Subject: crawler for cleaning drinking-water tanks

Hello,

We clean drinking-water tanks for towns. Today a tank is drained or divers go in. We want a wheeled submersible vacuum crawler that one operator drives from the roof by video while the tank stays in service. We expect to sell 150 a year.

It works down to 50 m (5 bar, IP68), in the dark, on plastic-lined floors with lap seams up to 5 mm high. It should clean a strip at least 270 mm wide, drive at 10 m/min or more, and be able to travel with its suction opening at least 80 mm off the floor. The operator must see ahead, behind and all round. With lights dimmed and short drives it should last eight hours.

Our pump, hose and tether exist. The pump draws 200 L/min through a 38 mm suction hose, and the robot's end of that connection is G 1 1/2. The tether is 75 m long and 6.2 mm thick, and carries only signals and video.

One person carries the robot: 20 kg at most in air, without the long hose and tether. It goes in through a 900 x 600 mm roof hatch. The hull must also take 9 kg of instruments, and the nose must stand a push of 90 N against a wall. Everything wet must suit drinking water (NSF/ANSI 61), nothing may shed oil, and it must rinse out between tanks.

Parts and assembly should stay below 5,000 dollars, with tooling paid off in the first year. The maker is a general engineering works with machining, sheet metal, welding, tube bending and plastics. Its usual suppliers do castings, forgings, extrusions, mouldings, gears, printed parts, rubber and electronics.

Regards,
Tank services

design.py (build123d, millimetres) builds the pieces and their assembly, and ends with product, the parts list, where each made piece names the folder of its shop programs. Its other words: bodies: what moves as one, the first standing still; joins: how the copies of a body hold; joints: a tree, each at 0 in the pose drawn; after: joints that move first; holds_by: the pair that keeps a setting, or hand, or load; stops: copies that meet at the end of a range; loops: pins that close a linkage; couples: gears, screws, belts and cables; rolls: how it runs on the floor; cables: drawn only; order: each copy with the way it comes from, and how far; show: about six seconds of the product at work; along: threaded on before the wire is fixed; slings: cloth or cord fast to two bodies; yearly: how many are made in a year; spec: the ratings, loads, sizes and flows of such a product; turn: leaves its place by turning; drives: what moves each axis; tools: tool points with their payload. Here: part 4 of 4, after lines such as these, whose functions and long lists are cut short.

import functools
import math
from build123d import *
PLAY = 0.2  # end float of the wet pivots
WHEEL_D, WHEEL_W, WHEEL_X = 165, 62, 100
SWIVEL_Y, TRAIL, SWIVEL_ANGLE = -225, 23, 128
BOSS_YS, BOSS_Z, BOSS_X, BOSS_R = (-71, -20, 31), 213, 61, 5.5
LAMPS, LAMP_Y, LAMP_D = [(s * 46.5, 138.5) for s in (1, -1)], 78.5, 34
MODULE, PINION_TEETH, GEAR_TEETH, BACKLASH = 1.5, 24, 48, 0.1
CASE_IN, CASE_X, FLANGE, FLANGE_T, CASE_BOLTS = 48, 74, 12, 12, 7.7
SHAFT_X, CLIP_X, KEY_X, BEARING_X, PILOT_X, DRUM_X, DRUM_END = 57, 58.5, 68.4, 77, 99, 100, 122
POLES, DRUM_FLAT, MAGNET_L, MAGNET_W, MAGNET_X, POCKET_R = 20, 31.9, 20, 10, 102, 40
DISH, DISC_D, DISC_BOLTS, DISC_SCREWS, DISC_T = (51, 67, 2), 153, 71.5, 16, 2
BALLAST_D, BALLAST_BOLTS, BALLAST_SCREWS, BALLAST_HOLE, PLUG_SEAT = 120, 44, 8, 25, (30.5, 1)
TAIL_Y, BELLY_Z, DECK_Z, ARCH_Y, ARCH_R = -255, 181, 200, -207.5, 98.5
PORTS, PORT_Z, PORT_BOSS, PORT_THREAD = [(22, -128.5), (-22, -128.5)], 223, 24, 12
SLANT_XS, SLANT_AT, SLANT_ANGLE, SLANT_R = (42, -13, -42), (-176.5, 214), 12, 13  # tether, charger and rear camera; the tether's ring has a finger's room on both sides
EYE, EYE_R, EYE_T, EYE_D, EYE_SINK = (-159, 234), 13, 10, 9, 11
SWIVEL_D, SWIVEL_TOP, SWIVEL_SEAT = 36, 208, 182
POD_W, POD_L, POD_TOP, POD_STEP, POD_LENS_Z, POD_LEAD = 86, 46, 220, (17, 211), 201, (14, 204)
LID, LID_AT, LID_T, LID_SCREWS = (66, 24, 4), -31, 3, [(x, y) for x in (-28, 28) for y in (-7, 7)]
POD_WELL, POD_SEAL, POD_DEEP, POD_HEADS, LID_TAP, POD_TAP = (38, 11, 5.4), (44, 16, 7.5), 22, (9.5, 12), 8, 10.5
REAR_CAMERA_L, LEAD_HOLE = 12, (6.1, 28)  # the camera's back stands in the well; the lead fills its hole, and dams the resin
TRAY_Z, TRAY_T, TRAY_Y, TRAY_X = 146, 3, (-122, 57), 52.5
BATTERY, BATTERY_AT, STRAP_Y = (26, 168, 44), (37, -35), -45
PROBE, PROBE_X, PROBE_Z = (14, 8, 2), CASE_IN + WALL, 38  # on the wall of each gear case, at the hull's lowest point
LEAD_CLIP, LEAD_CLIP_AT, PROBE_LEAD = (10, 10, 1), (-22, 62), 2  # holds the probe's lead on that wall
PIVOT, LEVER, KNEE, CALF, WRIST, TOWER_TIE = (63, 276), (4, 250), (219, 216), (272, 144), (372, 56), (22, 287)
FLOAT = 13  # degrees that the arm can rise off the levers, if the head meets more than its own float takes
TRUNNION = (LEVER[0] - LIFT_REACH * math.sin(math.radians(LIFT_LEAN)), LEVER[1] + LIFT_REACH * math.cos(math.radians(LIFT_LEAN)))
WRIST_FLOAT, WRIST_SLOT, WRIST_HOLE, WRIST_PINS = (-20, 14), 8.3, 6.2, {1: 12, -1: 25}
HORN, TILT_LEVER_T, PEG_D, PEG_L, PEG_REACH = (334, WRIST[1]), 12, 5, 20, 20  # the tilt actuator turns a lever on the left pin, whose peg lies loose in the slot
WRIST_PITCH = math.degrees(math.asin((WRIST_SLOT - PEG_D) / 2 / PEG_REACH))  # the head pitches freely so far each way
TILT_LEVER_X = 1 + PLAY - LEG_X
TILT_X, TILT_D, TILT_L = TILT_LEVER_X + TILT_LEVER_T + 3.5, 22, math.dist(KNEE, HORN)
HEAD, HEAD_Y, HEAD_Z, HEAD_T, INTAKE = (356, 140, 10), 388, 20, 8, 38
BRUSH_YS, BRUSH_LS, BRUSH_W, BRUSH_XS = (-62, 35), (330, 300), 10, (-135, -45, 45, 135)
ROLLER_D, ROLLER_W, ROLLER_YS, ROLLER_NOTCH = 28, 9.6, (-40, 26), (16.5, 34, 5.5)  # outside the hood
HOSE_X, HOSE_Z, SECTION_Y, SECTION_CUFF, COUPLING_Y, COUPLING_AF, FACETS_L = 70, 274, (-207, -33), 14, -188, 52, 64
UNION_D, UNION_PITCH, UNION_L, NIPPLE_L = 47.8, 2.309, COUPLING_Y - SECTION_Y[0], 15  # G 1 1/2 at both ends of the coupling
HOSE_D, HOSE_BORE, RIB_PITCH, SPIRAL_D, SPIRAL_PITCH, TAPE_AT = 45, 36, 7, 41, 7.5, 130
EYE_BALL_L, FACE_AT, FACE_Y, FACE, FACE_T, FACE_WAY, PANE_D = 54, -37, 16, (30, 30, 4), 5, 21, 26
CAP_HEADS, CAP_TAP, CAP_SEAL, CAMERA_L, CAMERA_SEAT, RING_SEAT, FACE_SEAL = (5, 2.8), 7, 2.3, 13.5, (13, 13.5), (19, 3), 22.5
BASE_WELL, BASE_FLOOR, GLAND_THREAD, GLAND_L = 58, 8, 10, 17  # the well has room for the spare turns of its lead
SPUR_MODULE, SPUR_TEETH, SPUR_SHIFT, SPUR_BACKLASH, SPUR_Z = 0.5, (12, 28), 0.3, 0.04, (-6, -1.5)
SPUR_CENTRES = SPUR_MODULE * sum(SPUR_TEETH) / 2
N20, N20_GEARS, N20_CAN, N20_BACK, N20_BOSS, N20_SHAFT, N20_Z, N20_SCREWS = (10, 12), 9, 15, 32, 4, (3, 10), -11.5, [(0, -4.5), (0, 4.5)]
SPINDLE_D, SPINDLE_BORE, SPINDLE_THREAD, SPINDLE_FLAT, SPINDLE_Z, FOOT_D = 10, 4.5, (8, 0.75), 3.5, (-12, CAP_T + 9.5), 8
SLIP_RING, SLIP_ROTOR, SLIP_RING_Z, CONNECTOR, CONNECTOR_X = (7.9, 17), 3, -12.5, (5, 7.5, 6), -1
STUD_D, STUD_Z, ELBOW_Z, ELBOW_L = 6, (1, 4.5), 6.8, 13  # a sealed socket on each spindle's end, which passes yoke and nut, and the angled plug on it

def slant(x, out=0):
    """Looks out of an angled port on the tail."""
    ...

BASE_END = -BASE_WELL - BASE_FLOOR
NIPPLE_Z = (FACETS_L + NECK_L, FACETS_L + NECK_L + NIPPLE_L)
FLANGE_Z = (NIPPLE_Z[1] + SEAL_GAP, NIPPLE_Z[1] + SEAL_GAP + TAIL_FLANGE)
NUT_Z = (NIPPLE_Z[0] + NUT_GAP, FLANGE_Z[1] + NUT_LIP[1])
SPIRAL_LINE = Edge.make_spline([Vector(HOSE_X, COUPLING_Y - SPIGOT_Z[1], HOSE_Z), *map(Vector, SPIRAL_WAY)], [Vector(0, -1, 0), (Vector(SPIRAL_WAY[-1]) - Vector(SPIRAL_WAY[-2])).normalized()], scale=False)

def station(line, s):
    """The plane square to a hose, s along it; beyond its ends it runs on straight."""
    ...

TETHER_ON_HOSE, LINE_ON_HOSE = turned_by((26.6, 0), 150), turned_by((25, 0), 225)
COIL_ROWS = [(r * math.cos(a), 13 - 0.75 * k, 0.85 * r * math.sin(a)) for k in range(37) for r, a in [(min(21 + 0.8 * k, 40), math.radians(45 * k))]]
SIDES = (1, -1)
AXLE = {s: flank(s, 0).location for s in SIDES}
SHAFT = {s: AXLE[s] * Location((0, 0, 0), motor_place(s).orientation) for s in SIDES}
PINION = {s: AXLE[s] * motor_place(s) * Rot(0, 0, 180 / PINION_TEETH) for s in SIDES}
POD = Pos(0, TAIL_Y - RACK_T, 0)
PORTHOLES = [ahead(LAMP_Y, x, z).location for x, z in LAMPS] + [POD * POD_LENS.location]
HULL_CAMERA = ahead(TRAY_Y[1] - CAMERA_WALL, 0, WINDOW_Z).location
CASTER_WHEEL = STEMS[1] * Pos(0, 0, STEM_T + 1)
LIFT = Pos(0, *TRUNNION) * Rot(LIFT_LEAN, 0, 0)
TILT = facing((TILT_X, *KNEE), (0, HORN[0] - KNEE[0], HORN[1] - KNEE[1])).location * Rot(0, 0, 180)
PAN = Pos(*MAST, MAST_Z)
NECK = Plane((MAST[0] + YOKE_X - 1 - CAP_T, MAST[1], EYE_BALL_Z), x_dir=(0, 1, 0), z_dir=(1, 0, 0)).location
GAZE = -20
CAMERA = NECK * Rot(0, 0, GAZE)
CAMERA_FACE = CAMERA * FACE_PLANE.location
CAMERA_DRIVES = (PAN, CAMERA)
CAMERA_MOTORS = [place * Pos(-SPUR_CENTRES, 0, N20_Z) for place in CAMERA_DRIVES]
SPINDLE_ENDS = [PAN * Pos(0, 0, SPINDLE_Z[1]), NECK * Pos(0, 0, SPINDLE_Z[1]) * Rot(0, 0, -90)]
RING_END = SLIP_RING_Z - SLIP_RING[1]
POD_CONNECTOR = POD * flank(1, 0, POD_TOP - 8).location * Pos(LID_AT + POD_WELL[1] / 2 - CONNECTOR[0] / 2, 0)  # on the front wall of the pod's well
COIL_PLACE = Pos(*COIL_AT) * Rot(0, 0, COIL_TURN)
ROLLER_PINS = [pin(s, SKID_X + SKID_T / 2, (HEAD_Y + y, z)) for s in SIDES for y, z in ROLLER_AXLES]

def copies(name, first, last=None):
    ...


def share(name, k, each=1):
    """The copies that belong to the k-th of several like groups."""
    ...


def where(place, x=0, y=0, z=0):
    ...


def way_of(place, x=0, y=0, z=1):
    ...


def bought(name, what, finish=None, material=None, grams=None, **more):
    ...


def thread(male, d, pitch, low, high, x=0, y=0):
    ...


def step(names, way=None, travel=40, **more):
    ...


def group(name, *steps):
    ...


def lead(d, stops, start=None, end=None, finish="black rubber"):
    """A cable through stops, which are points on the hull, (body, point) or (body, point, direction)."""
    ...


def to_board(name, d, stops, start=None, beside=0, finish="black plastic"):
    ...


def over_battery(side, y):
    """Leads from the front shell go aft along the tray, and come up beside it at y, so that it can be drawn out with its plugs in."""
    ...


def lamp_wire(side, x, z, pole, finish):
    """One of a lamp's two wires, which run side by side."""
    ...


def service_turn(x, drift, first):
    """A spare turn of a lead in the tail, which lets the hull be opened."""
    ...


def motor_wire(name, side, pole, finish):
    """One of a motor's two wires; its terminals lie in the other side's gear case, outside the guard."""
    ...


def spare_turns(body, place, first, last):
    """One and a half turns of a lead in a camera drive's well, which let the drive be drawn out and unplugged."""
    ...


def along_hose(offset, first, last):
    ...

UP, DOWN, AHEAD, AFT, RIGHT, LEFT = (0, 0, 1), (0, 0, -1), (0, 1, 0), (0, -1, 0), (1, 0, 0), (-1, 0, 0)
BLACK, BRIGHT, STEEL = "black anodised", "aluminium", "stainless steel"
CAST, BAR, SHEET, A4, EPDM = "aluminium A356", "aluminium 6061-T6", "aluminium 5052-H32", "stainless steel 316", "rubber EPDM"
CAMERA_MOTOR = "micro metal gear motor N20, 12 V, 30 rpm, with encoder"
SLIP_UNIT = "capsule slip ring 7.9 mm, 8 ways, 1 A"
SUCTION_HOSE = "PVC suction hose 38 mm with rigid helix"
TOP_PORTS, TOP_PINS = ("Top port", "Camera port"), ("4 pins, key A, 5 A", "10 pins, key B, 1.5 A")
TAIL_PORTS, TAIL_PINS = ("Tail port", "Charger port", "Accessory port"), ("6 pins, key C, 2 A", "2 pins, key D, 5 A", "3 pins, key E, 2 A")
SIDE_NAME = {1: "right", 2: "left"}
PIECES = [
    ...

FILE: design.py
    *(bought(name, f"{kind} nylon strip brush {long} mm in a tapped holder", "#4a4a50 plastic", "PVC and nylon", 50, threads=[thread(False, 4, 0.7, HEAD_Z - 9.5, HEAD_Z, x) for x in BRUSH_XS])
      for name, kind, long in zip(("Rear brush", "Front brush"), ("plain", "castellated"), BRUSH_LS)),
    bought("Coupling", "PVC adaptor G1 1/2, female to male, with a flat face", "#b9acb0 plastic", "PVC", threads=[thread(False, UNION_D, UNION_PITCH, 0, UNION_L), thread(True, UNION_D, UNION_PITCH, *NIPPLE_Z)]),
    bought("Union nut", "PVC union nut G1 1/2", "#b9acb0 plastic", "PVC", threads=[thread(False, UNION_D, UNION_PITCH, NUT_Z[0], FLANGE_Z[1])]),
    bought("Hose tail", "PVC hose tail 38 mm with a flange for a union nut", "#b9acb0 plastic", "PVC"),
    bought("Ribbed hose", "ribbed pool vacuum hose 38 mm with cuffs", "#9b9498 plastic", "soft PVC rubber", 130, flexible=True),
    bought("Hose section", "ribbed pool hose section 38 mm with a socket and a G1 1/2 end", "#9b9498 plastic", "PVC", 60,
           threads=[thread(True, UNION_D, UNION_PITCH, SECTION_Y[1] - COUPLING_Y, SECTION_Y[1] - SECTION_Y[0])]),
    bought("Spiral hose", SUCTION_HOSE, "black rubber", "soft PVC rubber", 90, flexible=True), bought("Hose helix", SUCTION_HOSE, "white plastic", "PVC", 60),
    bought("Hose band", "cable tie 4.8 mm", "#9b9498 plastic", "PA6", 1, flexible=True), bought("Tape band", "PVC tape 22 mm", "#cfd070 plastic", "soft PVC", 2, flexible=True),
    bought("Hose clip", "worm-drive hose clip 50 to 70 mm, 9 mm band", STEEL, A4, 20, flexible=True), bought("Coil tie", "hook-and-loop cable tie 10 mm", "black fabric", "nylon webbing", 1, flexible=True),
    bought("Camera motor", CAMERA_MOTOR, "steel", "steel and brass", 10.5, threads=[thread(False, 1.6, 0.35, 0, -2.5, *at) for at in N20_SCREWS]), bought("Camera motor shaft", CAMERA_MOTOR, "steel", "steel C45", 1),
    bought("Camera pinion", "brass pinion, module 0.5, 12 teeth, 3 mm D bore", "brass", "brass C360", 1),
    bought("Slip ring", SLIP_UNIT, "black plastic", "ABS", 2), bought("Slip ring rotor", SLIP_UNIT, "black plastic", "ABS"),
]

BODIES = {"hull": ["Front shell-1"]}
JOINS = [["Dowel-1", "Front shell-1", "press"], ["Dowel-2", "Front shell-1", "press"], ["Rear camera-1", "Rear pod-1", "glue"], ["Tyre-3", "Caster hub-1", "glue"], ["Hub plug-1", "Caster disc-1", "snap"], ["Pod connector-1", "Rear pod-1", "glue"],
         ["Intake socket-1", "Head plate-1", "glue"], ["Riser-1", "Intake socket-1", "glue"], ["Spiral hose-1", "Hose tail-1", "glue"], ["Hose clip-1", "Coupling-1", "clamp"], ["Hose clip-1", "Hose saddle-1", "clamp"],
         ["Ribbed hose-1", "Hose section-1", "press"], ["Hose band-1", "Hose section-1", "tie"], ["Hose band-1", "Side plate-1", "tie"], ["Tape band-1", "Hose helix-1", "tie"],  # the tape also sticks
         ["Eye bush-1", "Lift rod-1", "press"], ["Eye bush-2", "Lift rod-1", "press"], ["Eye bush-3", "Tilt rod-1", "press"], ["Tilt peg-1", "Tilt lever-1", "press"],
         ["Pod potting-1", "Rear pod-1", "glue"], ["Raised camera-1", "Camera body-1", "glue"], ["Floodlight-1", "Camera body-1", "glue"]]
ROLLERS = [f"{name} {end} roller" for name in SIDE_NAME.values() for end in ("rear", "front")]
JOINTS, COUPLES, DRIVES = [], [], []
for k, s in enumerate(SIDES, 1):
    name = SIDE_NAME[k]
    BODIES[f"{name} wheel"] = [f"{piece}-{k}" for piece in ("Drive hub", "Tyre", "Wheel liner", "Wheel bush", "Wheel cover")] + share("Outer magnet", k, POLES) + share("Wheel screw", k, DISC_SCREWS)
    BODIES[f"{name} shaft"] = [f"{piece}-{k}" for piece in ("Hollow shaft", "Gear", "Key", "Circlip", "Main bearing inner", "Pilot bearing outer")] + share("Inner magnet", k, POLES)
    BODIES[f"{name} pinion"] = [f"Pinion-{k}", f"Motor shaft-{k}"]
    JOINS += [[f"{a}-{k}", f"{b}-{k}", how] for a, b, how in (("Tyre", "Drive hub", "glue"), ("Wheel liner", "Drive hub", "snap"), ("Wheel bush", "Drive hub", "press"), ("Main bearing inner", "Hollow shaft", "press"),
              ("Pilot bearing outer", "Hollow shaft", "press"), ("Circlip", "Hollow shaft", "snap"), ("Spindle bush", "Servo cap", "press"), ("Battery strap", "Battery", "tie"), ("Lever bush", "Lift lever", "press"),
              ("Spindle socket", "Spindle", "glue"), ("Drive connector", "Slip ring", "glue"), ("Slip ring rotor", "Spindle", "glue"), ("Slip ring", "Motor carrier", "glue"), ("Camera pinion", "Camera motor shaft", "glue"))]
    JOINS += [[f"Main bearing outer-{k}", f"Side cover {name}-1", "glue"], [f"Pinion bush-{k}", f"Side cover {name}-1", "press"]]  # the bearing is set with retaining compound
    JOINS += [[f"Lamp-{k}", "Front shell-1", "glue"], [f"Battery strap-{k}", "Tray-1", "tie"], [f"Trunnion bush-{k}", f"Tower {name}-1", "press"]]
    JOINS += [[f"Leak probe-{k}", "Front shell-1", "glue"], [f"Swivel bearing outer-{k}", "Tail shell-1", "glue"], [f"Caster bush-{k}", "Caster hub-1", "press"]]
    JOINS += [[f"Arm bush-{k}", f"Arm {name}-1", "press"], [f"Wrist bush-{k}", "Tilt lever-1", "press"], [f"Lead clip-{k}", "Front shell-1", "glue"]]
    JOINS += [[magnet, f"{seat}-{k}", "glue"] for piece, seat in (("Inner magnet", "Hollow shaft"), ("Outer magnet", "Drive hub")) for magnet in share(piece, k, POLES)]
    JOINTS += [{"name": f"{name} {part}", "type": "hinge", "on": "hull", "moves": f"{name} {part}", "at": where(place, z=x), "axis": LEFT}
               for part, place, x in (("wheel", AXLE[s], WHEEL_X + WHEEL_W / 2), ("shaft", AXLE[s], BEARING_X), ("pinion", PINION[s], CASE_X))]
    # The motor turns the pinion, the pinion the shaft, and the shaft's magnets the wheel, without teeth; the couples are listed from the wheel back
    COUPLES += [{"follows": f"{name} shaft", "drive": f"{name} wheel", "ratio": 1, "between": [share("Inner magnet", k, POLES)[0], share("Outer magnet", k, POLES)[0]]},  # twenty poles, slipping at 12 N m
                {"follows": f"{name} pinion", "drive": f"{name} shaft", "ratio": -GEAR_TEETH / PINION_TEETH, "between": [f"Pinion-{k}", f"Gear-{k}"]}]
    DRIVES += [{"joint": f"{name} wheel", "by": [f"Gearbox-{k}", f"Motor shaft-{k}"], "rated": 9.5, "peak": 11, "speed": 140}]  # 48 rpm at 19.2 V, through 2 to 1

BODIES |= {
    "caster": ["Caster bracket-1", "Caster stem-1", "Caster axle-1", "Swivel spacer-1", "Swivel washer-1", "Stem washer-1", *copies("Stem screw", 1, 6), *copies("Swivel bearing inner", 1, 2), *copies("Stem bolt", 1, 2)],
    "caster wheel": ["Caster hub-1", "Tyre-3", "Caster disc-1", "Hub plug-1", *copies("Caster bush", 1, 2), *copies("Disc screw", 1, BALLAST_SCREWS)],
    "lever": ["Lever pin-1", *copies("Lift lever", 1, 2), *copies("Lever bush", 1, 2), *copies("Lever screw", 1, 2)],
    "arm": ["Arm right-1", "Arm left-1", "Knee rod-1", *copies("Arm rod", 1, 2), *copies("Arm screw", 1, 6), *copies("Arm bush", 1, 2), "Wrist screw right-1", "Wrist screw left-1", *copies("Wrist nut", 1, 2)],
    "tilt lever": ["Tilt lever-1", "Tilt peg-1", "Pivot screw-1", *copies("Wrist bush", 1, 2)],
    "lift actuator": ["Lift actuator-1", "Lift plug-1"], "lift rod": ["Lift rod-1", *copies("Eye bush", 1, 2)], "tilt actuator": ["Tilt actuator-1"], "tilt rod": ["Tilt rod-1", "Eye bush-3"],
    "head": ["Head plate-1", "Intake socket-1", "Riser-1", "Rear brush-1", "Front brush-1", *copies("Skid", 1, 2), *copies("Roller screw", 1, 4), "Head lug-1", "Tilt lug-1", *copies("Head screw", 1, 12),
             *copies("Lug screw", 1, 4)],
    **{name: [f"Head roller-{k}"] for k, name in enumerate(ROLLERS, 1)},
    "yoke": ["Yoke-1", *(name for piece in ("Spindle", "Slip ring rotor", "Yoke nut", "Spindle socket", "Yoke plug") for name in copies(piece, 1, 2))],
    "camera": ["Camera body-1", "Raised camera-1", "Floodlight-1", "Face seal-1", "Camera window-1", "Camera bezel-1", *copies("Face screw", 1, 4), *share("Cap screw", 2, 4), *share("Carrier screw", 2, 2), *share("Camera motor screw", 2, 2),
               *(f"{piece}-2" for piece in ("Servo cap", "Cap seal", "Spindle seal", "Spindle bush", "Thrust washer", "Motor carrier", "Camera motor", "Slip ring", "Drive connector"))],
    "pan pinion": ["Camera pinion-1", "Camera motor shaft-1"], "tilt pinion": ["Camera pinion-2", "Camera motor shaft-2"],
}
SPUR_RATIO = SPUR_TEETH[1] / SPUR_TEETH[0]
COUPLES += [{"follows": "pan pinion", "drive": "camera pan", "ratio": -SPUR_RATIO, "between": ["Camera pinion-1", "Spindle-1"]},
            {"follows": "tilt pinion", "drive": "camera tilt", "ratio": SPUR_RATIO, "between": ["Camera pinion-2", "Spindle-2"], "planet": True}]  # it rides in the camera, round the yoke's spindle


def drive_steps(k, s):
    name, out, inward = SIDE_NAME[k], (s, 0, 0), (-s, 0, 0)
    return [
        group(f"{name} rotor", step(f"Hollow shaft-{k}"), *(step(share("Inner magnet", k, POLES)[pole::2], out, 25) for pole in (0, 1)),
              step([f"Pilot bearing inner-{k}", f"Pilot bearing outer-{k}"], out, 30)),
        group(f"{name} stub", step(f"Fixed shaft-{k}"), step(f"Shaft seal-{k}", inward, 35)),
        group(f"{name} housing", step(f"Drive housing-{k}"), step(f"@{name} stub", out), step(f"Shaft nut-{k}", inward)),
        group(f"{name} motor", step([f"Gearbox-{k}", f"Motor-{k}", f"Motor shaft-{k}"]), step(f"Motor mount-{k}", out), step(share("Motor screw", k, 4), out), step(f"Pinion-{k}", out)),
        group(f"{name} drive", step(f"Side cover {name}-1"), step(f"Pinion bush-{k}", inward), step([f"Main bearing inner-{k}", f"Main bearing outer-{k}"], out), step(f"@{name} rotor", out),
              step(f"Housing seal-{k}", out, 45), step(f"@{name} housing", out, 45), step(share("Housing screw", k, 6), inward),
              step(f"Key-{k}", path=[way_of(SHAFT[s], 3.6, 0, 0), [-30 * s, 0, 0]]), step(f"Gear-{k}", inward), step(f"Circlip-{k}", inward, 10), step(f"Gear guard-{k}", inward),
              step(f"@{name} motor", inward), step(share("Mount screw", k, 2), inward, 130)),
        step(f"Leak probe-{k}", path=[[0, 0, 12], [40 * s, 0, 0]]), step(f"Lead clip-{k}", out), step(f"Case seal-{k}", out), step(f"@{name} drive", out, 150), step(share("Cover screw", k, 10), out)]


def wheel_steps(k, s):
    name, out, inward = SIDE_NAME[k], (s, 0, 0), (-s, 0, 0)
    return [
        group(f"{name} hub", step(f"Drive hub-{k}"), step(share("Outer magnet", k, POLES), inward), step(f"Wheel liner-{k}", inward), step(f"Wheel bush-{k}", out), step(f"Tyre-{k}", out, 70)),
        step(f"@{name} hub", out, 60), step(f"Wheel washer-{k}", out), step(f"Wheel bolt-{k}", out), step(f"Wheel cover-{k}", out), step(share("Wheel screw", k, DISC_SCREWS), out)]


def porthole_steps(numbers, way):
    return [step([f"{piece}-{k}" for k in numbers], way) for piece in ("Lens seal", "Lens", "Lamp bezel")] + [step([name for k in numbers for name in share("Bezel screw", k, 2)], way)]


def servo_steps(k, way):
    """A pan or tilt drive is built and wired on its cap, is plugged in, and goes in whole."""
    back = [-v for v in way]
    return [group(f"carrier {k}", step(f"Motor carrier-{k}"), step([f"Camera motor-{k}", f"Camera motor shaft-{k}"], back, 15), step(share("Camera motor screw", k, 2), way, 15), step(f"Camera pinion-{k}", way, 15)),
            group(f"cap {k}", step(f"Servo cap-{k}"), *(step(f"Spindle {piece}-{k}", back, 10) for piece in ("seal", "bush")), step(f"Spindle-{k}", back, 20), step(f"@carrier {k}", back, 20),
                  step(share("Carrier screw", k, 2), back, 15), step([f"Slip ring-{k}", f"Slip ring rotor-{k}"], back, 15), step(f"Spindle socket-{k}", way, 15), step(f"Drive connector-{k}", back, 10)),
            step(f"Cap seal-{k}", way), step(f"@cap {k}", way, 50), step(share("Cap screw", k, 4), way), step(f"Thrust washer-{k}", way, 15)]


SLANT_WAY, DISC_WAY, FORK_WAY, LENS_WAY = way_of(slant(0).location), way_of(CASTER_WHEEL), way_of(CASTER_WHEEL, z=-1), way_of(CAMERA_FACE)
UNPLUG = way_of(slant(0).location, z=10)
ORDER = [
    step("Front shell-1"), step("Window seal-1", AHEAD), step("Window-1", AHEAD), step("Window frame-1", AHEAD), step(copies("Window screw", 1, 6), AHEAD),
    step(copies("Lamp", 1, 2), AHEAD), *porthole_steps((1, 2), AHEAD), step(copies("Handle", 1, 2), UP), step(copies("Handle screw", 1, 4), UP),
    *drive_steps(1, 1), *drive_steps(2, -1),
    group("tray", step("Tray-1"), step("Hull camera-1", path=[[0, -19.2, 0], [0, 0, 50]]), step(copies("Camera screw", 1, 4), AFT), step("Main board-1", UP, 50), step(copies("Board screw", 1, 6), UP, 50),
          step(copies("Battery", 1, 2), UP), step(copies("Battery strap", 1, 2), in_place="wound")),
    step("@tray", AFT, 170), step(copies("Tray screw", 1, 2), AFT),  # motors, lamps and probes are plugged in while the tray stands 130 out of the shell
    group("pod", step("Rear pod-1"), step("Rear camera-1", AFT), step("Pod potting-1", in_place="poured"), step("Pod connector-1", UP, 20), *porthole_steps((3,), AFT),
          step("Lid seal-1", UP), step("Pod lid-1", UP), step(copies("Lid screw", 1, 4), UP)),
    group("tail", step("Tail shell-1"), step(["Swivel bearing inner-1", "Swivel bearing outer-1"], DOWN), step("Swivel spacer-1", UP), step(["Swivel bearing inner-2", "Swivel bearing outer-2"], UP),
          step([f"{port}-1" for port in TOP_PORTS], UP), step("Relief valve-1", UP),
          step([f"{port}-1" for port in TAIL_PORTS], SLANT_WAY, 15), step("Accessory bracket-1", AFT), step("@pod", AFT, 50), step(copies("Pod screw", 1, 2), AFT, 50), step("Angled plug-1", SLANT_WAY, 15),
          *(part for k, s in enumerate(SIDES, 1) for part in (step(f"Accessory screw-{k}", (s, 0, 0), 15), step(f"Accessory nut-{k}", (-s, 0, 0), 10)))),
    step(copies("Dowel", 1, 2), AFT), step("Hull seal-1", AFT), step("@tail", AFT), step(copies("Hull screw", 1, 4), AFT, 25),  # the tail's leads let it stand 100 off; the shut hull is tested under vacuum
    step("Anode-1", LEFT), step(copies("Anode screw", 1, 2), LEFT), step(copies("Saddle spacer", 1, 2), RIGHT), step("Hose saddle-1", RIGHT), step(copies("Saddle screw", 1, 2), RIGHT),
    group("caster wheel", step("Caster hub-1"), step("Caster bush-1", FORK_WAY), step("Caster bush-2", DISC_WAY), step("Tyre-3", DISC_WAY, 70)),
    group("caster", step("Caster bracket-1"), step("Caster stem-1", UP), step(copies("Stem screw", 1, 3), DOWN), step("Caster axle-1", DISC_WAY), step(copies("Stem screw", 4, 6), FORK_WAY), step("@caster wheel", DISC_WAY, 70),
          step("Stem washer-1", DISC_WAY), step("Stem bolt-2", DISC_WAY), step("Caster disc-1", DISC_WAY), step(copies("Disc screw", 1, BALLAST_SCREWS), DISC_WAY), step("Hub plug-1", DISC_WAY)),
    step("@caster", DOWN), step("Swivel washer-1", UP), step("Stem bolt-1", UP),
    *wheel_steps(1, 1), *wheel_steps(2, -1),
    group("arm plate right", step("Arm right-1"), step("Arm bush-1", RIGHT)), group("arm plate left", step("Arm left-1"), step("Arm bush-2", LEFT)),
    group("cheek right", step("Tower right-1"), step("Trunnion bush-1", LEFT)), group("cheek left", step("Tower left-1"), step("Trunnion bush-2", RIGHT)),
    *(group(f"lever {SIDE_NAME[k]}", step(f"Lift lever-{k}"), step(f"Lever bush-{k}", (s, 0, 0))) for k, s in enumerate(SIDES, 1)),
    group("lift drive", step(["Lift actuator-1", "Lift plug-1", "Lift rod-1"]), step("Eye bush-1", RIGHT), step("Eye bush-2", LEFT), step("Lever pin-1", LEFT),
          step("@lever right", RIGHT), step("Lever screw-1", RIGHT), step("@lever left", LEFT), step("Lever screw-2", LEFT)),
    group("tilt drive", step(["Tilt actuator-1", "Tilt rod-1"]), step("Eye bush-3", LEFT)),
    group("camera head", step("Camera body-1"), step(["Raised camera-1", "Floodlight-1"], LENS_WAY), step("Face seal-1", LENS_WAY), step("Camera window-1", LENS_WAY), step("Camera bezel-1", LENS_WAY),
          step(copies("Face screw", 1, 4), LENS_WAY), *servo_steps(2, RIGHT)),
    group("mast", step("Pan base-1"), step("Camera bracket-1", DOWN, 50), step(copies("Base screw", 1, 3), DOWN), step("Base gland-1", DOWN, 15), *servo_steps(1, UP), step("Yoke-1", UP), step("Yoke nut-1", UP, 15),
          step("Yoke plug-1", UP, 10), step("@camera head", LEFT, 25), step("Yoke nut-2", RIGHT), step("Yoke plug-2", RIGHT, 10)),  # the jumper passes no hole, and comes off by its plugs
    group("arm", step("@arm plate right"), step([*copies("Arm rod", 1, 2), "Knee rod-1"], LEFT), step(copies("Arm screw", 1, 3), RIGHT), step("@lift drive", LEFT, 50),
          step("@tilt drive", LEFT), step("@arm plate left", LEFT), step(copies("Arm screw", 4, 6), LEFT), step("@cheek right", RIGHT), step(copies("Tower rod", 1, 2), LEFT, 60),
          step(copies("Tower screw", 1, 2), RIGHT), step("@cheek left", LEFT), step(copies("Tower screw", 3, 4), LEFT), step("Arm bridge-1", DOWN), step(copies("Foot screw", 1, 4), UP, 15)),
    *(part for k, s in enumerate(SIDES, 1) for part in (step(share("Plate spacer", k, 2), (s, 0, 0)), step(f"Side plate-{k}", (s, 0, 0), 20), step(share("Plate screw", k, 2) + [f"Tool screw-{k}"], (s, 0, 0)))),
    step("@arm", UP, 60), step(copies("Bridge screw", 1, 2), RIGHT), step(copies("Bridge screw", 3, 4), LEFT), step("@mast", UP), step(copies("Mast screw", 1, 2), UP),
    group("tilt lever", step("Tilt lever-1"), step("Wrist bush-1", LEFT, 10), step("Wrist bush-2", RIGHT, 10), step("Tilt peg-1", RIGHT, 25)),
    step("@tilt lever", AHEAD, 60), step("Pivot screw-1", RIGHT, 25), step("Tilt lug-1", RIGHT, 15), step("Wrist screw left-1", RIGHT), step("Wrist nut-2", LEFT, 15),
    step("Head lug-1", LEFT, 15), step("Wrist screw right-1", LEFT, 25), step("Wrist nut-1", RIGHT, 15),
    *(group(f"skid {SIDE_NAME[k]}", step(f"Skid-{k}"), step(share("Head roller", k, 2), (s, 0, 0)), step(share("Roller screw", k, 2), (s, 0, 0))) for k, s in enumerate(SIDES, 1)),
    group("head", step("Head plate-1"), step(["Rear brush-1", "Front brush-1"], DOWN), step("@skid right", DOWN), step("@skid left", DOWN), step(copies("Head screw", 1, 12), UP), step("Intake socket-1", UP)),
    step("@head", DOWN), step(copies("Lug screw", 1, 4), DOWN), step("Riser-1", UP), step(["Top plug-1", "Camera plug-1"], UP, 15), step("Coil tie-1", in_place="wound"),
    group("coupling", step("Coupling-1"), step("Hose section-1", AHEAD, 25)), step("@coupling", UP), step("Hose clip-1", in_place="opened"), step("Hose band-1", in_place="tied"),
    step("Ribbed hose-1", in_place="threaded"),  # it is bent into both sockets
    group("tank hose", step("Hose tail-1"), step("Union nut-1", AFT, 50), step(["Spiral hose-1", "Hose helix-1"], AFT), step("Union seal-1", AHEAD, 20)),
    step("@tank hose", AFT, 25), step("Tether plug-1", path=[UNPLUG, [-25, 0, 40], [0, 0, 90]]), step("Charger cap-1", path=[UNPLUG, [0, 0, 130]]),  # as the user connects them
    step("Tape band-1", in_place="wound"),
]

COIL = [where(COIL_PLACE, *row) for row in COIL_ROWS]
PLUG_Z, BATTERY_TOP = PORT_Z + 38, TRAY_Z + TRAY_T + BATTERY[2]
ENCODER, CONNECTOR_END = (N20[0] / 2 - SPUR_CENTRES, 3.4, N20_Z - N20_GEARS - N20_CAN - 2.5), RING_END - CONNECTOR[2]
YOKE_PLUGS = [where(place, 0, -ELBOW_L, ELBOW_Z) for place in SPINDLE_ENDS]

# Rails. Battery: two 9.6 V blocks in series, 19.2 V, 4.5 Ah, each with its protection, fused at 10 A on the board; charged at 3 A through the middle tail port.
# Motor rail: 19.2 V, 9 A, behind a high-side switch that the controller opens on the hand unit's stop button, on loss of the link and on a leak.
#   Right and left gearmotors (2.8 A, limited to 3.2 A; the tyres slip before that): one DRV8874 each, by the motor leads; shorted windings brake them.
#   Lift and tilt actuators (1 A each, limited to 1.4 A, end switches inside): one DRV8871 each, through the right top port and the two actuator leads.
#   Pan and tilt gearmotors of the raised camera (12 V by pulses, 0.2 A each, limited to 0.3 A): one DRV8871 each, through the camera port and the coiled lead.
#     The pan motor stands still, and is fed from the connector in its well; the tilt motor through the pan slip ring, the yoke's jumper, the tilt slip ring and the camera's connector.
# Switched rail: 19.2 V, 1.5 A, on while the hand unit's power switch grounds one core of the tether; without it everything is off.
#   Raised camera and floodlight (0.2 A): through the camera port, the coiled lead, both slip rings and the yoke's jumper.
#   The two lamps in series (12 V): from a step-down driver that holds 0.7 A from 16 to 22 V, and is dimmed by the controller.
# 5 V rail, 0.5 A, from the switched rail: hull camera, rear camera and the tether's video driver.
# 3.3 V rail, from that: controller, transceiver, video switch, incline sensor, both leak probes, and the encoders of pan and tilt by their motors' leads.
CABLES = [
    *(to_board("battery", 2.5, [(s * BATTERY_AT[0], -109, BATTERY_TOP), (s * 24, -109, 204), (s * 6, -109, 190)], UP, finish=colour) for s, colour in ((1, "red plastic"), (-1, "black plastic"))),
    lead(2.5, [(BATTERY_AT[0], -55, BATTERY_TOP), (22, -55, 205), (-22, -55, 205), (-BATTERY_AT[0], -55, BATTERY_TOP)], UP, DOWN, "red plastic"),
    *(motor_wire(name, s, pole, colour) for name, s in (("left motor", 1), ("right motor", -1)) for pole, colour in ((1, "red plastic"), (-1, "black plastic"))),
    *(lamp_wire(s, *at, pole, colour) for s, at in zip(SIDES, LAMPS) for pole, colour in ((1, "red plastic"), (-1, "black plastic"))),
    to_board("hull camera", 3, [where(HULL_CAMERA, z=-6), (-7, 24, 181)], AFT),
    *(to_board("leak", PROBE_LEAD, [(s * (PROBE_X + 1.2), 0, PROBE_Z + PROBE[1] / 2), *(("hull", (s * (PROBE_X + 2.1), LEAD_CLIP_AT[0], LEAD_CLIP_AT[1] + z), UP) for z in (-3, 3)), (s * 54.5, -25, 88), (s * 55, -27, 118),
                                    *over_battery(s, -68), (15 + 6 * s, -60, 196)], UP, 2 * s) for s in SIDES),
    *(to_board(name, 3, [(x, y, PORT_Z - 9), *service_turn(x, -5, 1), (0.75 * x, -96, 196)], DOWN) for name, (x, y) in zip(("actuators", "raised camera"), PORTS)),
    *(to_board(name, 3, [where(slant(x).location, z=-9), *service_turn(x, -8, 0), *via], way_of(slant(0).location, z=-1))
      for name, x, via in zip(("tether", "charger", "rear camera"), SLANT_XS, ([(22, -108, 198)], [(-8, -110, 196)], [(-21, -102, 199), (-17, -68, 192)]))),
    lead(6.2, [where(slant(SLANT_XS[0]).location, z=56), (48, -264, 229), (70, -296, 208), (80, -331, 170), (79, -364, 178), (91, -387, 222), *along_hose(TETHER_ON_HOSE, TAPE_AT - 13, SPIRAL_LINE.length)], SLANT_WAY),
    lead(3, [(6, *EYE), (24, -192, 266), (50, -246, 303), (76, -282, 305), *along_hose(LINE_ON_HOSE, 18, TAPE_AT - 10), *along_hose(LINE_ON_HOSE, TAPE_AT + 12, SPIRAL_LINE.length)]),  # safety line from the lifting eye
    lead(6, [where(slant(SLANT_XS[2]).location, 0, 18, 45), (-44, -216, 251), (-66, -231, 290), (-46, -242, 310), (-15, -240, 296), (6, -229, 253), (13, -229, 223),
             ("hull", (POD_LEAD[0], TAIL_Y, POD_LEAD[1]), AFT), where(POD, POD_LEAD[0], LID_AT + POD_WELL[1] / 2, POD_LEAD[1])],
         way_of(slant(0).location, 0, 1, 0), AFT),
    lead(1.2, [where(POD, POD_LEAD[0], LID_AT + POD_WELL[1] / 2, POD_LEAD[1]), where(POD, 14, LID_AT - 1.5, 209), where(POD_CONNECTOR, z=CONNECTOR[2])], AFT, LEFT),
    lead(1.2, [where(POD_CONNECTOR), where(POD, -5.5, LID_AT + 2.5, 207), where(PORTHOLES[2], -2, 1, -REAR_CAMERA_L)], LEFT, AFT),
    lead(5, [(*PORTS[1], PLUG_Z), *COIL, (-57, -165, 254), (-70, -124, 241), (-80, -70, 236), (-85, 0, 222), (-88, 58, 182), (-86, 88, 140), (-80, 117, 123), where(PAN, z=BASE_END - GLAND_L)], UP, UP),
    lead(1.2, [where(PAN, z=-BASE_WELL), *spare_turns("hull", PAN, -51, -46), where(PAN, CONNECTOR_X, 0, CONNECTOR_END)], UP, UP),
    lead(1.2, [("camera", where(CAMERA, CONNECTOR_X, 2, CONNECTOR_END)), *spare_turns("camera", CAMERA, -45, -48.5), ("camera", where(CAMERA, FACE_Y - CAMERA_L, -2, FACE_AT - 3))], LEFT, way_of(CAMERA, 0.6, 0, 0.8)),
    *(lead(1.2, [(body, where(place, CONNECTOR_X - CONNECTOR[0] / 2, ENCODER[1], CONNECTOR_END + 1)), (body, where(place, *ENCODER))]) for body, place in zip(("hull", "camera"), CAMERA_DRIVES)),
    *(lead(2, [("yoke", where(place, z=z)) for z in (SLIP_RING_Z + SLIP_ROTOR, SPINDLE_Z[1] - 10)]) for place in (PAN, NECK)),
    lead(3, [("yoke", YOKE_PLUGS[0]), ("yoke", where(PAN, 20, -29, 38.5)), ("yoke", YOKE_PLUGS[1])], AFT, AHEAD),
    lead(4.5, [(PORTS[0][0] + 2.4, PORTS[0][1], PLUG_Z), (14, -112, 290), (-22, -70, 268), (-38, -10, 266), (-36, 34, 296), (-14, 36, 328), ("lift actuator", where(LIFT, 0, 32, 52)), ("lift actuator", where(LIFT, 0, 14, 56))], UP, way_of(LIFT, 0, -1, 0)),
    lead(4.5, [(PORTS[0][0] - 2.4, PORTS[0][1], PLUG_Z), (11, -132, 312), (20, -92, 368), (31, -66, 325), (32, -62, 275), (31, -20, 254), (33, 50, 252), ("arm", (26, 100, 238)), ("arm", (-4, 150, 226)), ("arm", (-28, 205, 242)),
               ("tilt actuator", where(TILT, 0, 42, 4)), ("tilt actuator", where(TILT, 0, 17, 24))], UP, way_of(TILT, 0, -1, 0)),
]

product = {
    "name": "Three-wheeled submersible vacuum crawler",
    "yearly": 150,
    "pieces": {name: entry for piece in PIECES for name, entry in piece.items()},
    "bodies": BODIES,
    "joins": JOINS,
    "joints": JOINTS + [
        {"name": "swivel", "type": "hinge", "on": "hull", "moves": "caster", "at": [0, SWIVEL_Y, SWIVEL_SEAT], "axis": UP},
        {"name": "caster roll", "type": "hinge", "on": "caster", "moves": "caster wheel", "at": where(CASTER_WHEEL, z=WHEEL_W / 2), "axis": DISC_WAY},
        {"name": "lift", "type": "hinge", "on": "hull", "moves": "lever", "at": [0, *PIVOT], "axis": RIGHT, "range": [0, 20]},
        {"name": "float", "type": "hinge", "on": "lever", "moves": "arm", "at": [0, *PIVOT], "axis": RIGHT, "range": [0, FLOAT], "holds_by": "load"},  # the arm rests on the levers, until the floor lifts it
        {"name": "lift trunnion", "type": "hinge", "on": "hull", "moves": "lift actuator", "at": [0, *TRUNNION], "axis": RIGHT},
        {"name": "lift stroke", "type": "slide", "on": "lift actuator", "moves": "lift rod", "at": [0, *TRUNNION], "axis": way_of(LIFT, z=-1), "range": [-0.5, 24.5]},
        {"name": "tilt", "type": "hinge", "on": "arm", "moves": "tilt lever", "at": [TILT_LEVER_X + TILT_LEVER_T / 2, *WRIST], "axis": RIGHT, "range": [-20, 20], "after": {"lift": 20, "float": 0}},
        {"name": "wrist", "type": "turn-slide", "on": "tilt lever", "moves": "head", "at": [0, *WRIST], "axis": UP, "about": RIGHT,
         "range": {"slide": list(WRIST_FLOAT), "turn": [-WRIST_PITCH, WRIST_PITCH]}, "after": {"lift": 20, "float": 0}, "holds_by": "load"},  # the floor carries the head on its four rollers, and moves it
        {"name": "tilt eye", "type": "hinge", "on": "arm", "moves": "tilt actuator", "at": [TILT_X, *KNEE], "axis": RIGHT},
        {"name": "tilt stroke", "type": "slide", "on": "tilt actuator", "moves": "tilt rod", "at": where(TILT, z=140), "axis": way_of(TILT), "range": [-11, 14]},
        {"name": "camera pan", "type": "hinge", "on": "hull", "moves": "yoke", "at": where(PAN), "axis": UP},
        {"name": "camera tilt", "type": "hinge", "on": "yoke", "moves": "camera", "at": where(NECK), "axis": RIGHT, "range": [-140 - GAZE, 140 - GAZE]},
        {"name": "pan pinion", "type": "hinge", "on": "hull", "moves": "pan pinion", "at": where(CAMERA_MOTORS[0]), "axis": UP},
        {"name": "tilt pinion", "type": "hinge", "on": "camera", "moves": "tilt pinion", "at": where(CAMERA_MOTORS[1]), "axis": RIGHT},
        *({"name": name, "type": "hinge", "on": "head", "moves": name, "at": where(place, z=PLAY + ROLLER_W / 2), "axis": LEFT} for name, place in zip(ROLLERS, ROLLER_PINS)),
    ],
    "stops": [*({"joint": "float", "at": end, "between": ["Arm rod-1", "Lift lever-1"]} for end in (0, FLOAT)),
              *({"joint": "wrist.slide", "at": end, "between": ["Head lug-1", "Wrist screw right-1"]} for end in WRIST_FLOAT),
              *({"joint": "wrist.turn", "at": s * WRIST_PITCH, "between": ["Tilt lug-1", "Tilt peg-1"]} for s in SIDES)],
    "loops": [{"between": ["lift rod", "lever"], "at": [0, *LEVER], "axis": RIGHT}, {"between": ["tilt rod", "tilt lever"], "at": [TILT_X, *HORN], "axis": RIGHT}],
    "couples": COUPLES,
    "drives": DRIVES + [  # the actuators have no brake: their screws lock themselves
        {"joint": "lift", "by": ["Lift actuator-1", "Lift rod-1"], "rated": 36, "peak": 48, "speed": 2.3, "brake": True},  # 600 N on a lever of 60
        {"joint": "tilt", "by": ["Tilt actuator-1", "Tilt rod-1"], "rated": 3.2, "peak": 4.3, "speed": 9, "brake": True},
        *({"joint": joint, "by": [f"Camera motor-{k}", f"Camera motor shaft-{k}"], "rated": 0.13, "peak": 0.45, "speed": 60}  # 0.06 N m and 26 rpm, through 28 to 12
          for k, joint in enumerate(("camera pan", "camera tilt"), 1)),
    ],
    "tools": [{"on": "Head plate-1", "at": [0, HEAD_Y, HEAD_Z], "payload_kg": 1},
              {"on": "Front shell-1", "at": [0, BOSS_YS[1], BOSS_Z], "payload_kg": 9}],
    "rolls": {"along": AHEAD, "wheels": [["right wheel", "Tyre-1"], ["left wheel", "Tyre-2"]]},
    "slings": [["Ribbed hose-1", "hull", "head"]],  # its front cuff grips in the riser, and its bow gives the slack for lift and tilt
    "cables": CABLES,
    "order": ORDER,
    "show": [{"move": {"swivel": -SWIVEL_ANGLE, "lift": 20, "float": 0, "wrist.slide": WRIST_FLOAT[0], "tilt": -20, "camera pan": 70}, "seconds": 1.4},
             {"move": {"lift": 0, "float": 0, "wrist.slide": 0, "tilt": 0, "camera pan": 0, "camera tilt": -30}, "seconds": 1.2}, {"light": True, "seconds": 0.2},
             {"move": {"roll": 400, "lift": 0, "float": 0, "caster roll": 278, **{name: 1637 for name in ROLLERS}}, "seconds": 2, "steady": True},
             {"move": {"lift": 0, "float": 0, "tilt": 5, "wrist.slide": 4.5}, "seconds": 0.6},  # the head's nose is raised first, which breaks the suction
             {"move": {"lift": 20, "float": 0, "wrist.slide": WRIST_FLOAT[0], "tilt": -8, "camera pan": -120, "camera tilt": 120}, "seconds": 1.2}],
    "spec": {"grams": 15600,
             "size": [356, None, None], "volts": 19.2, "ip": 68,
             "run_hours": 8,  # at most: 86 Wh last that long with dimmed lamps and short drives, and three hours with everything on
             "flows": [{"of": "water", "bar": 0.5, "in": [0, HEAD_Y, HEAD_Z + 3], "out": where(station(SPIRAL_LINE, SPIRAL_LINE.length - 4).location), "bore": 34}],  # suction, not pressure
             "loads": [{"in": "Front shell-1", "bar": 5}, {"on": "Front shell-1", "newtons": 90, "way": DOWN}, {"on": "Head plate-1", "newtons": 90, "way": AFT}]},
}
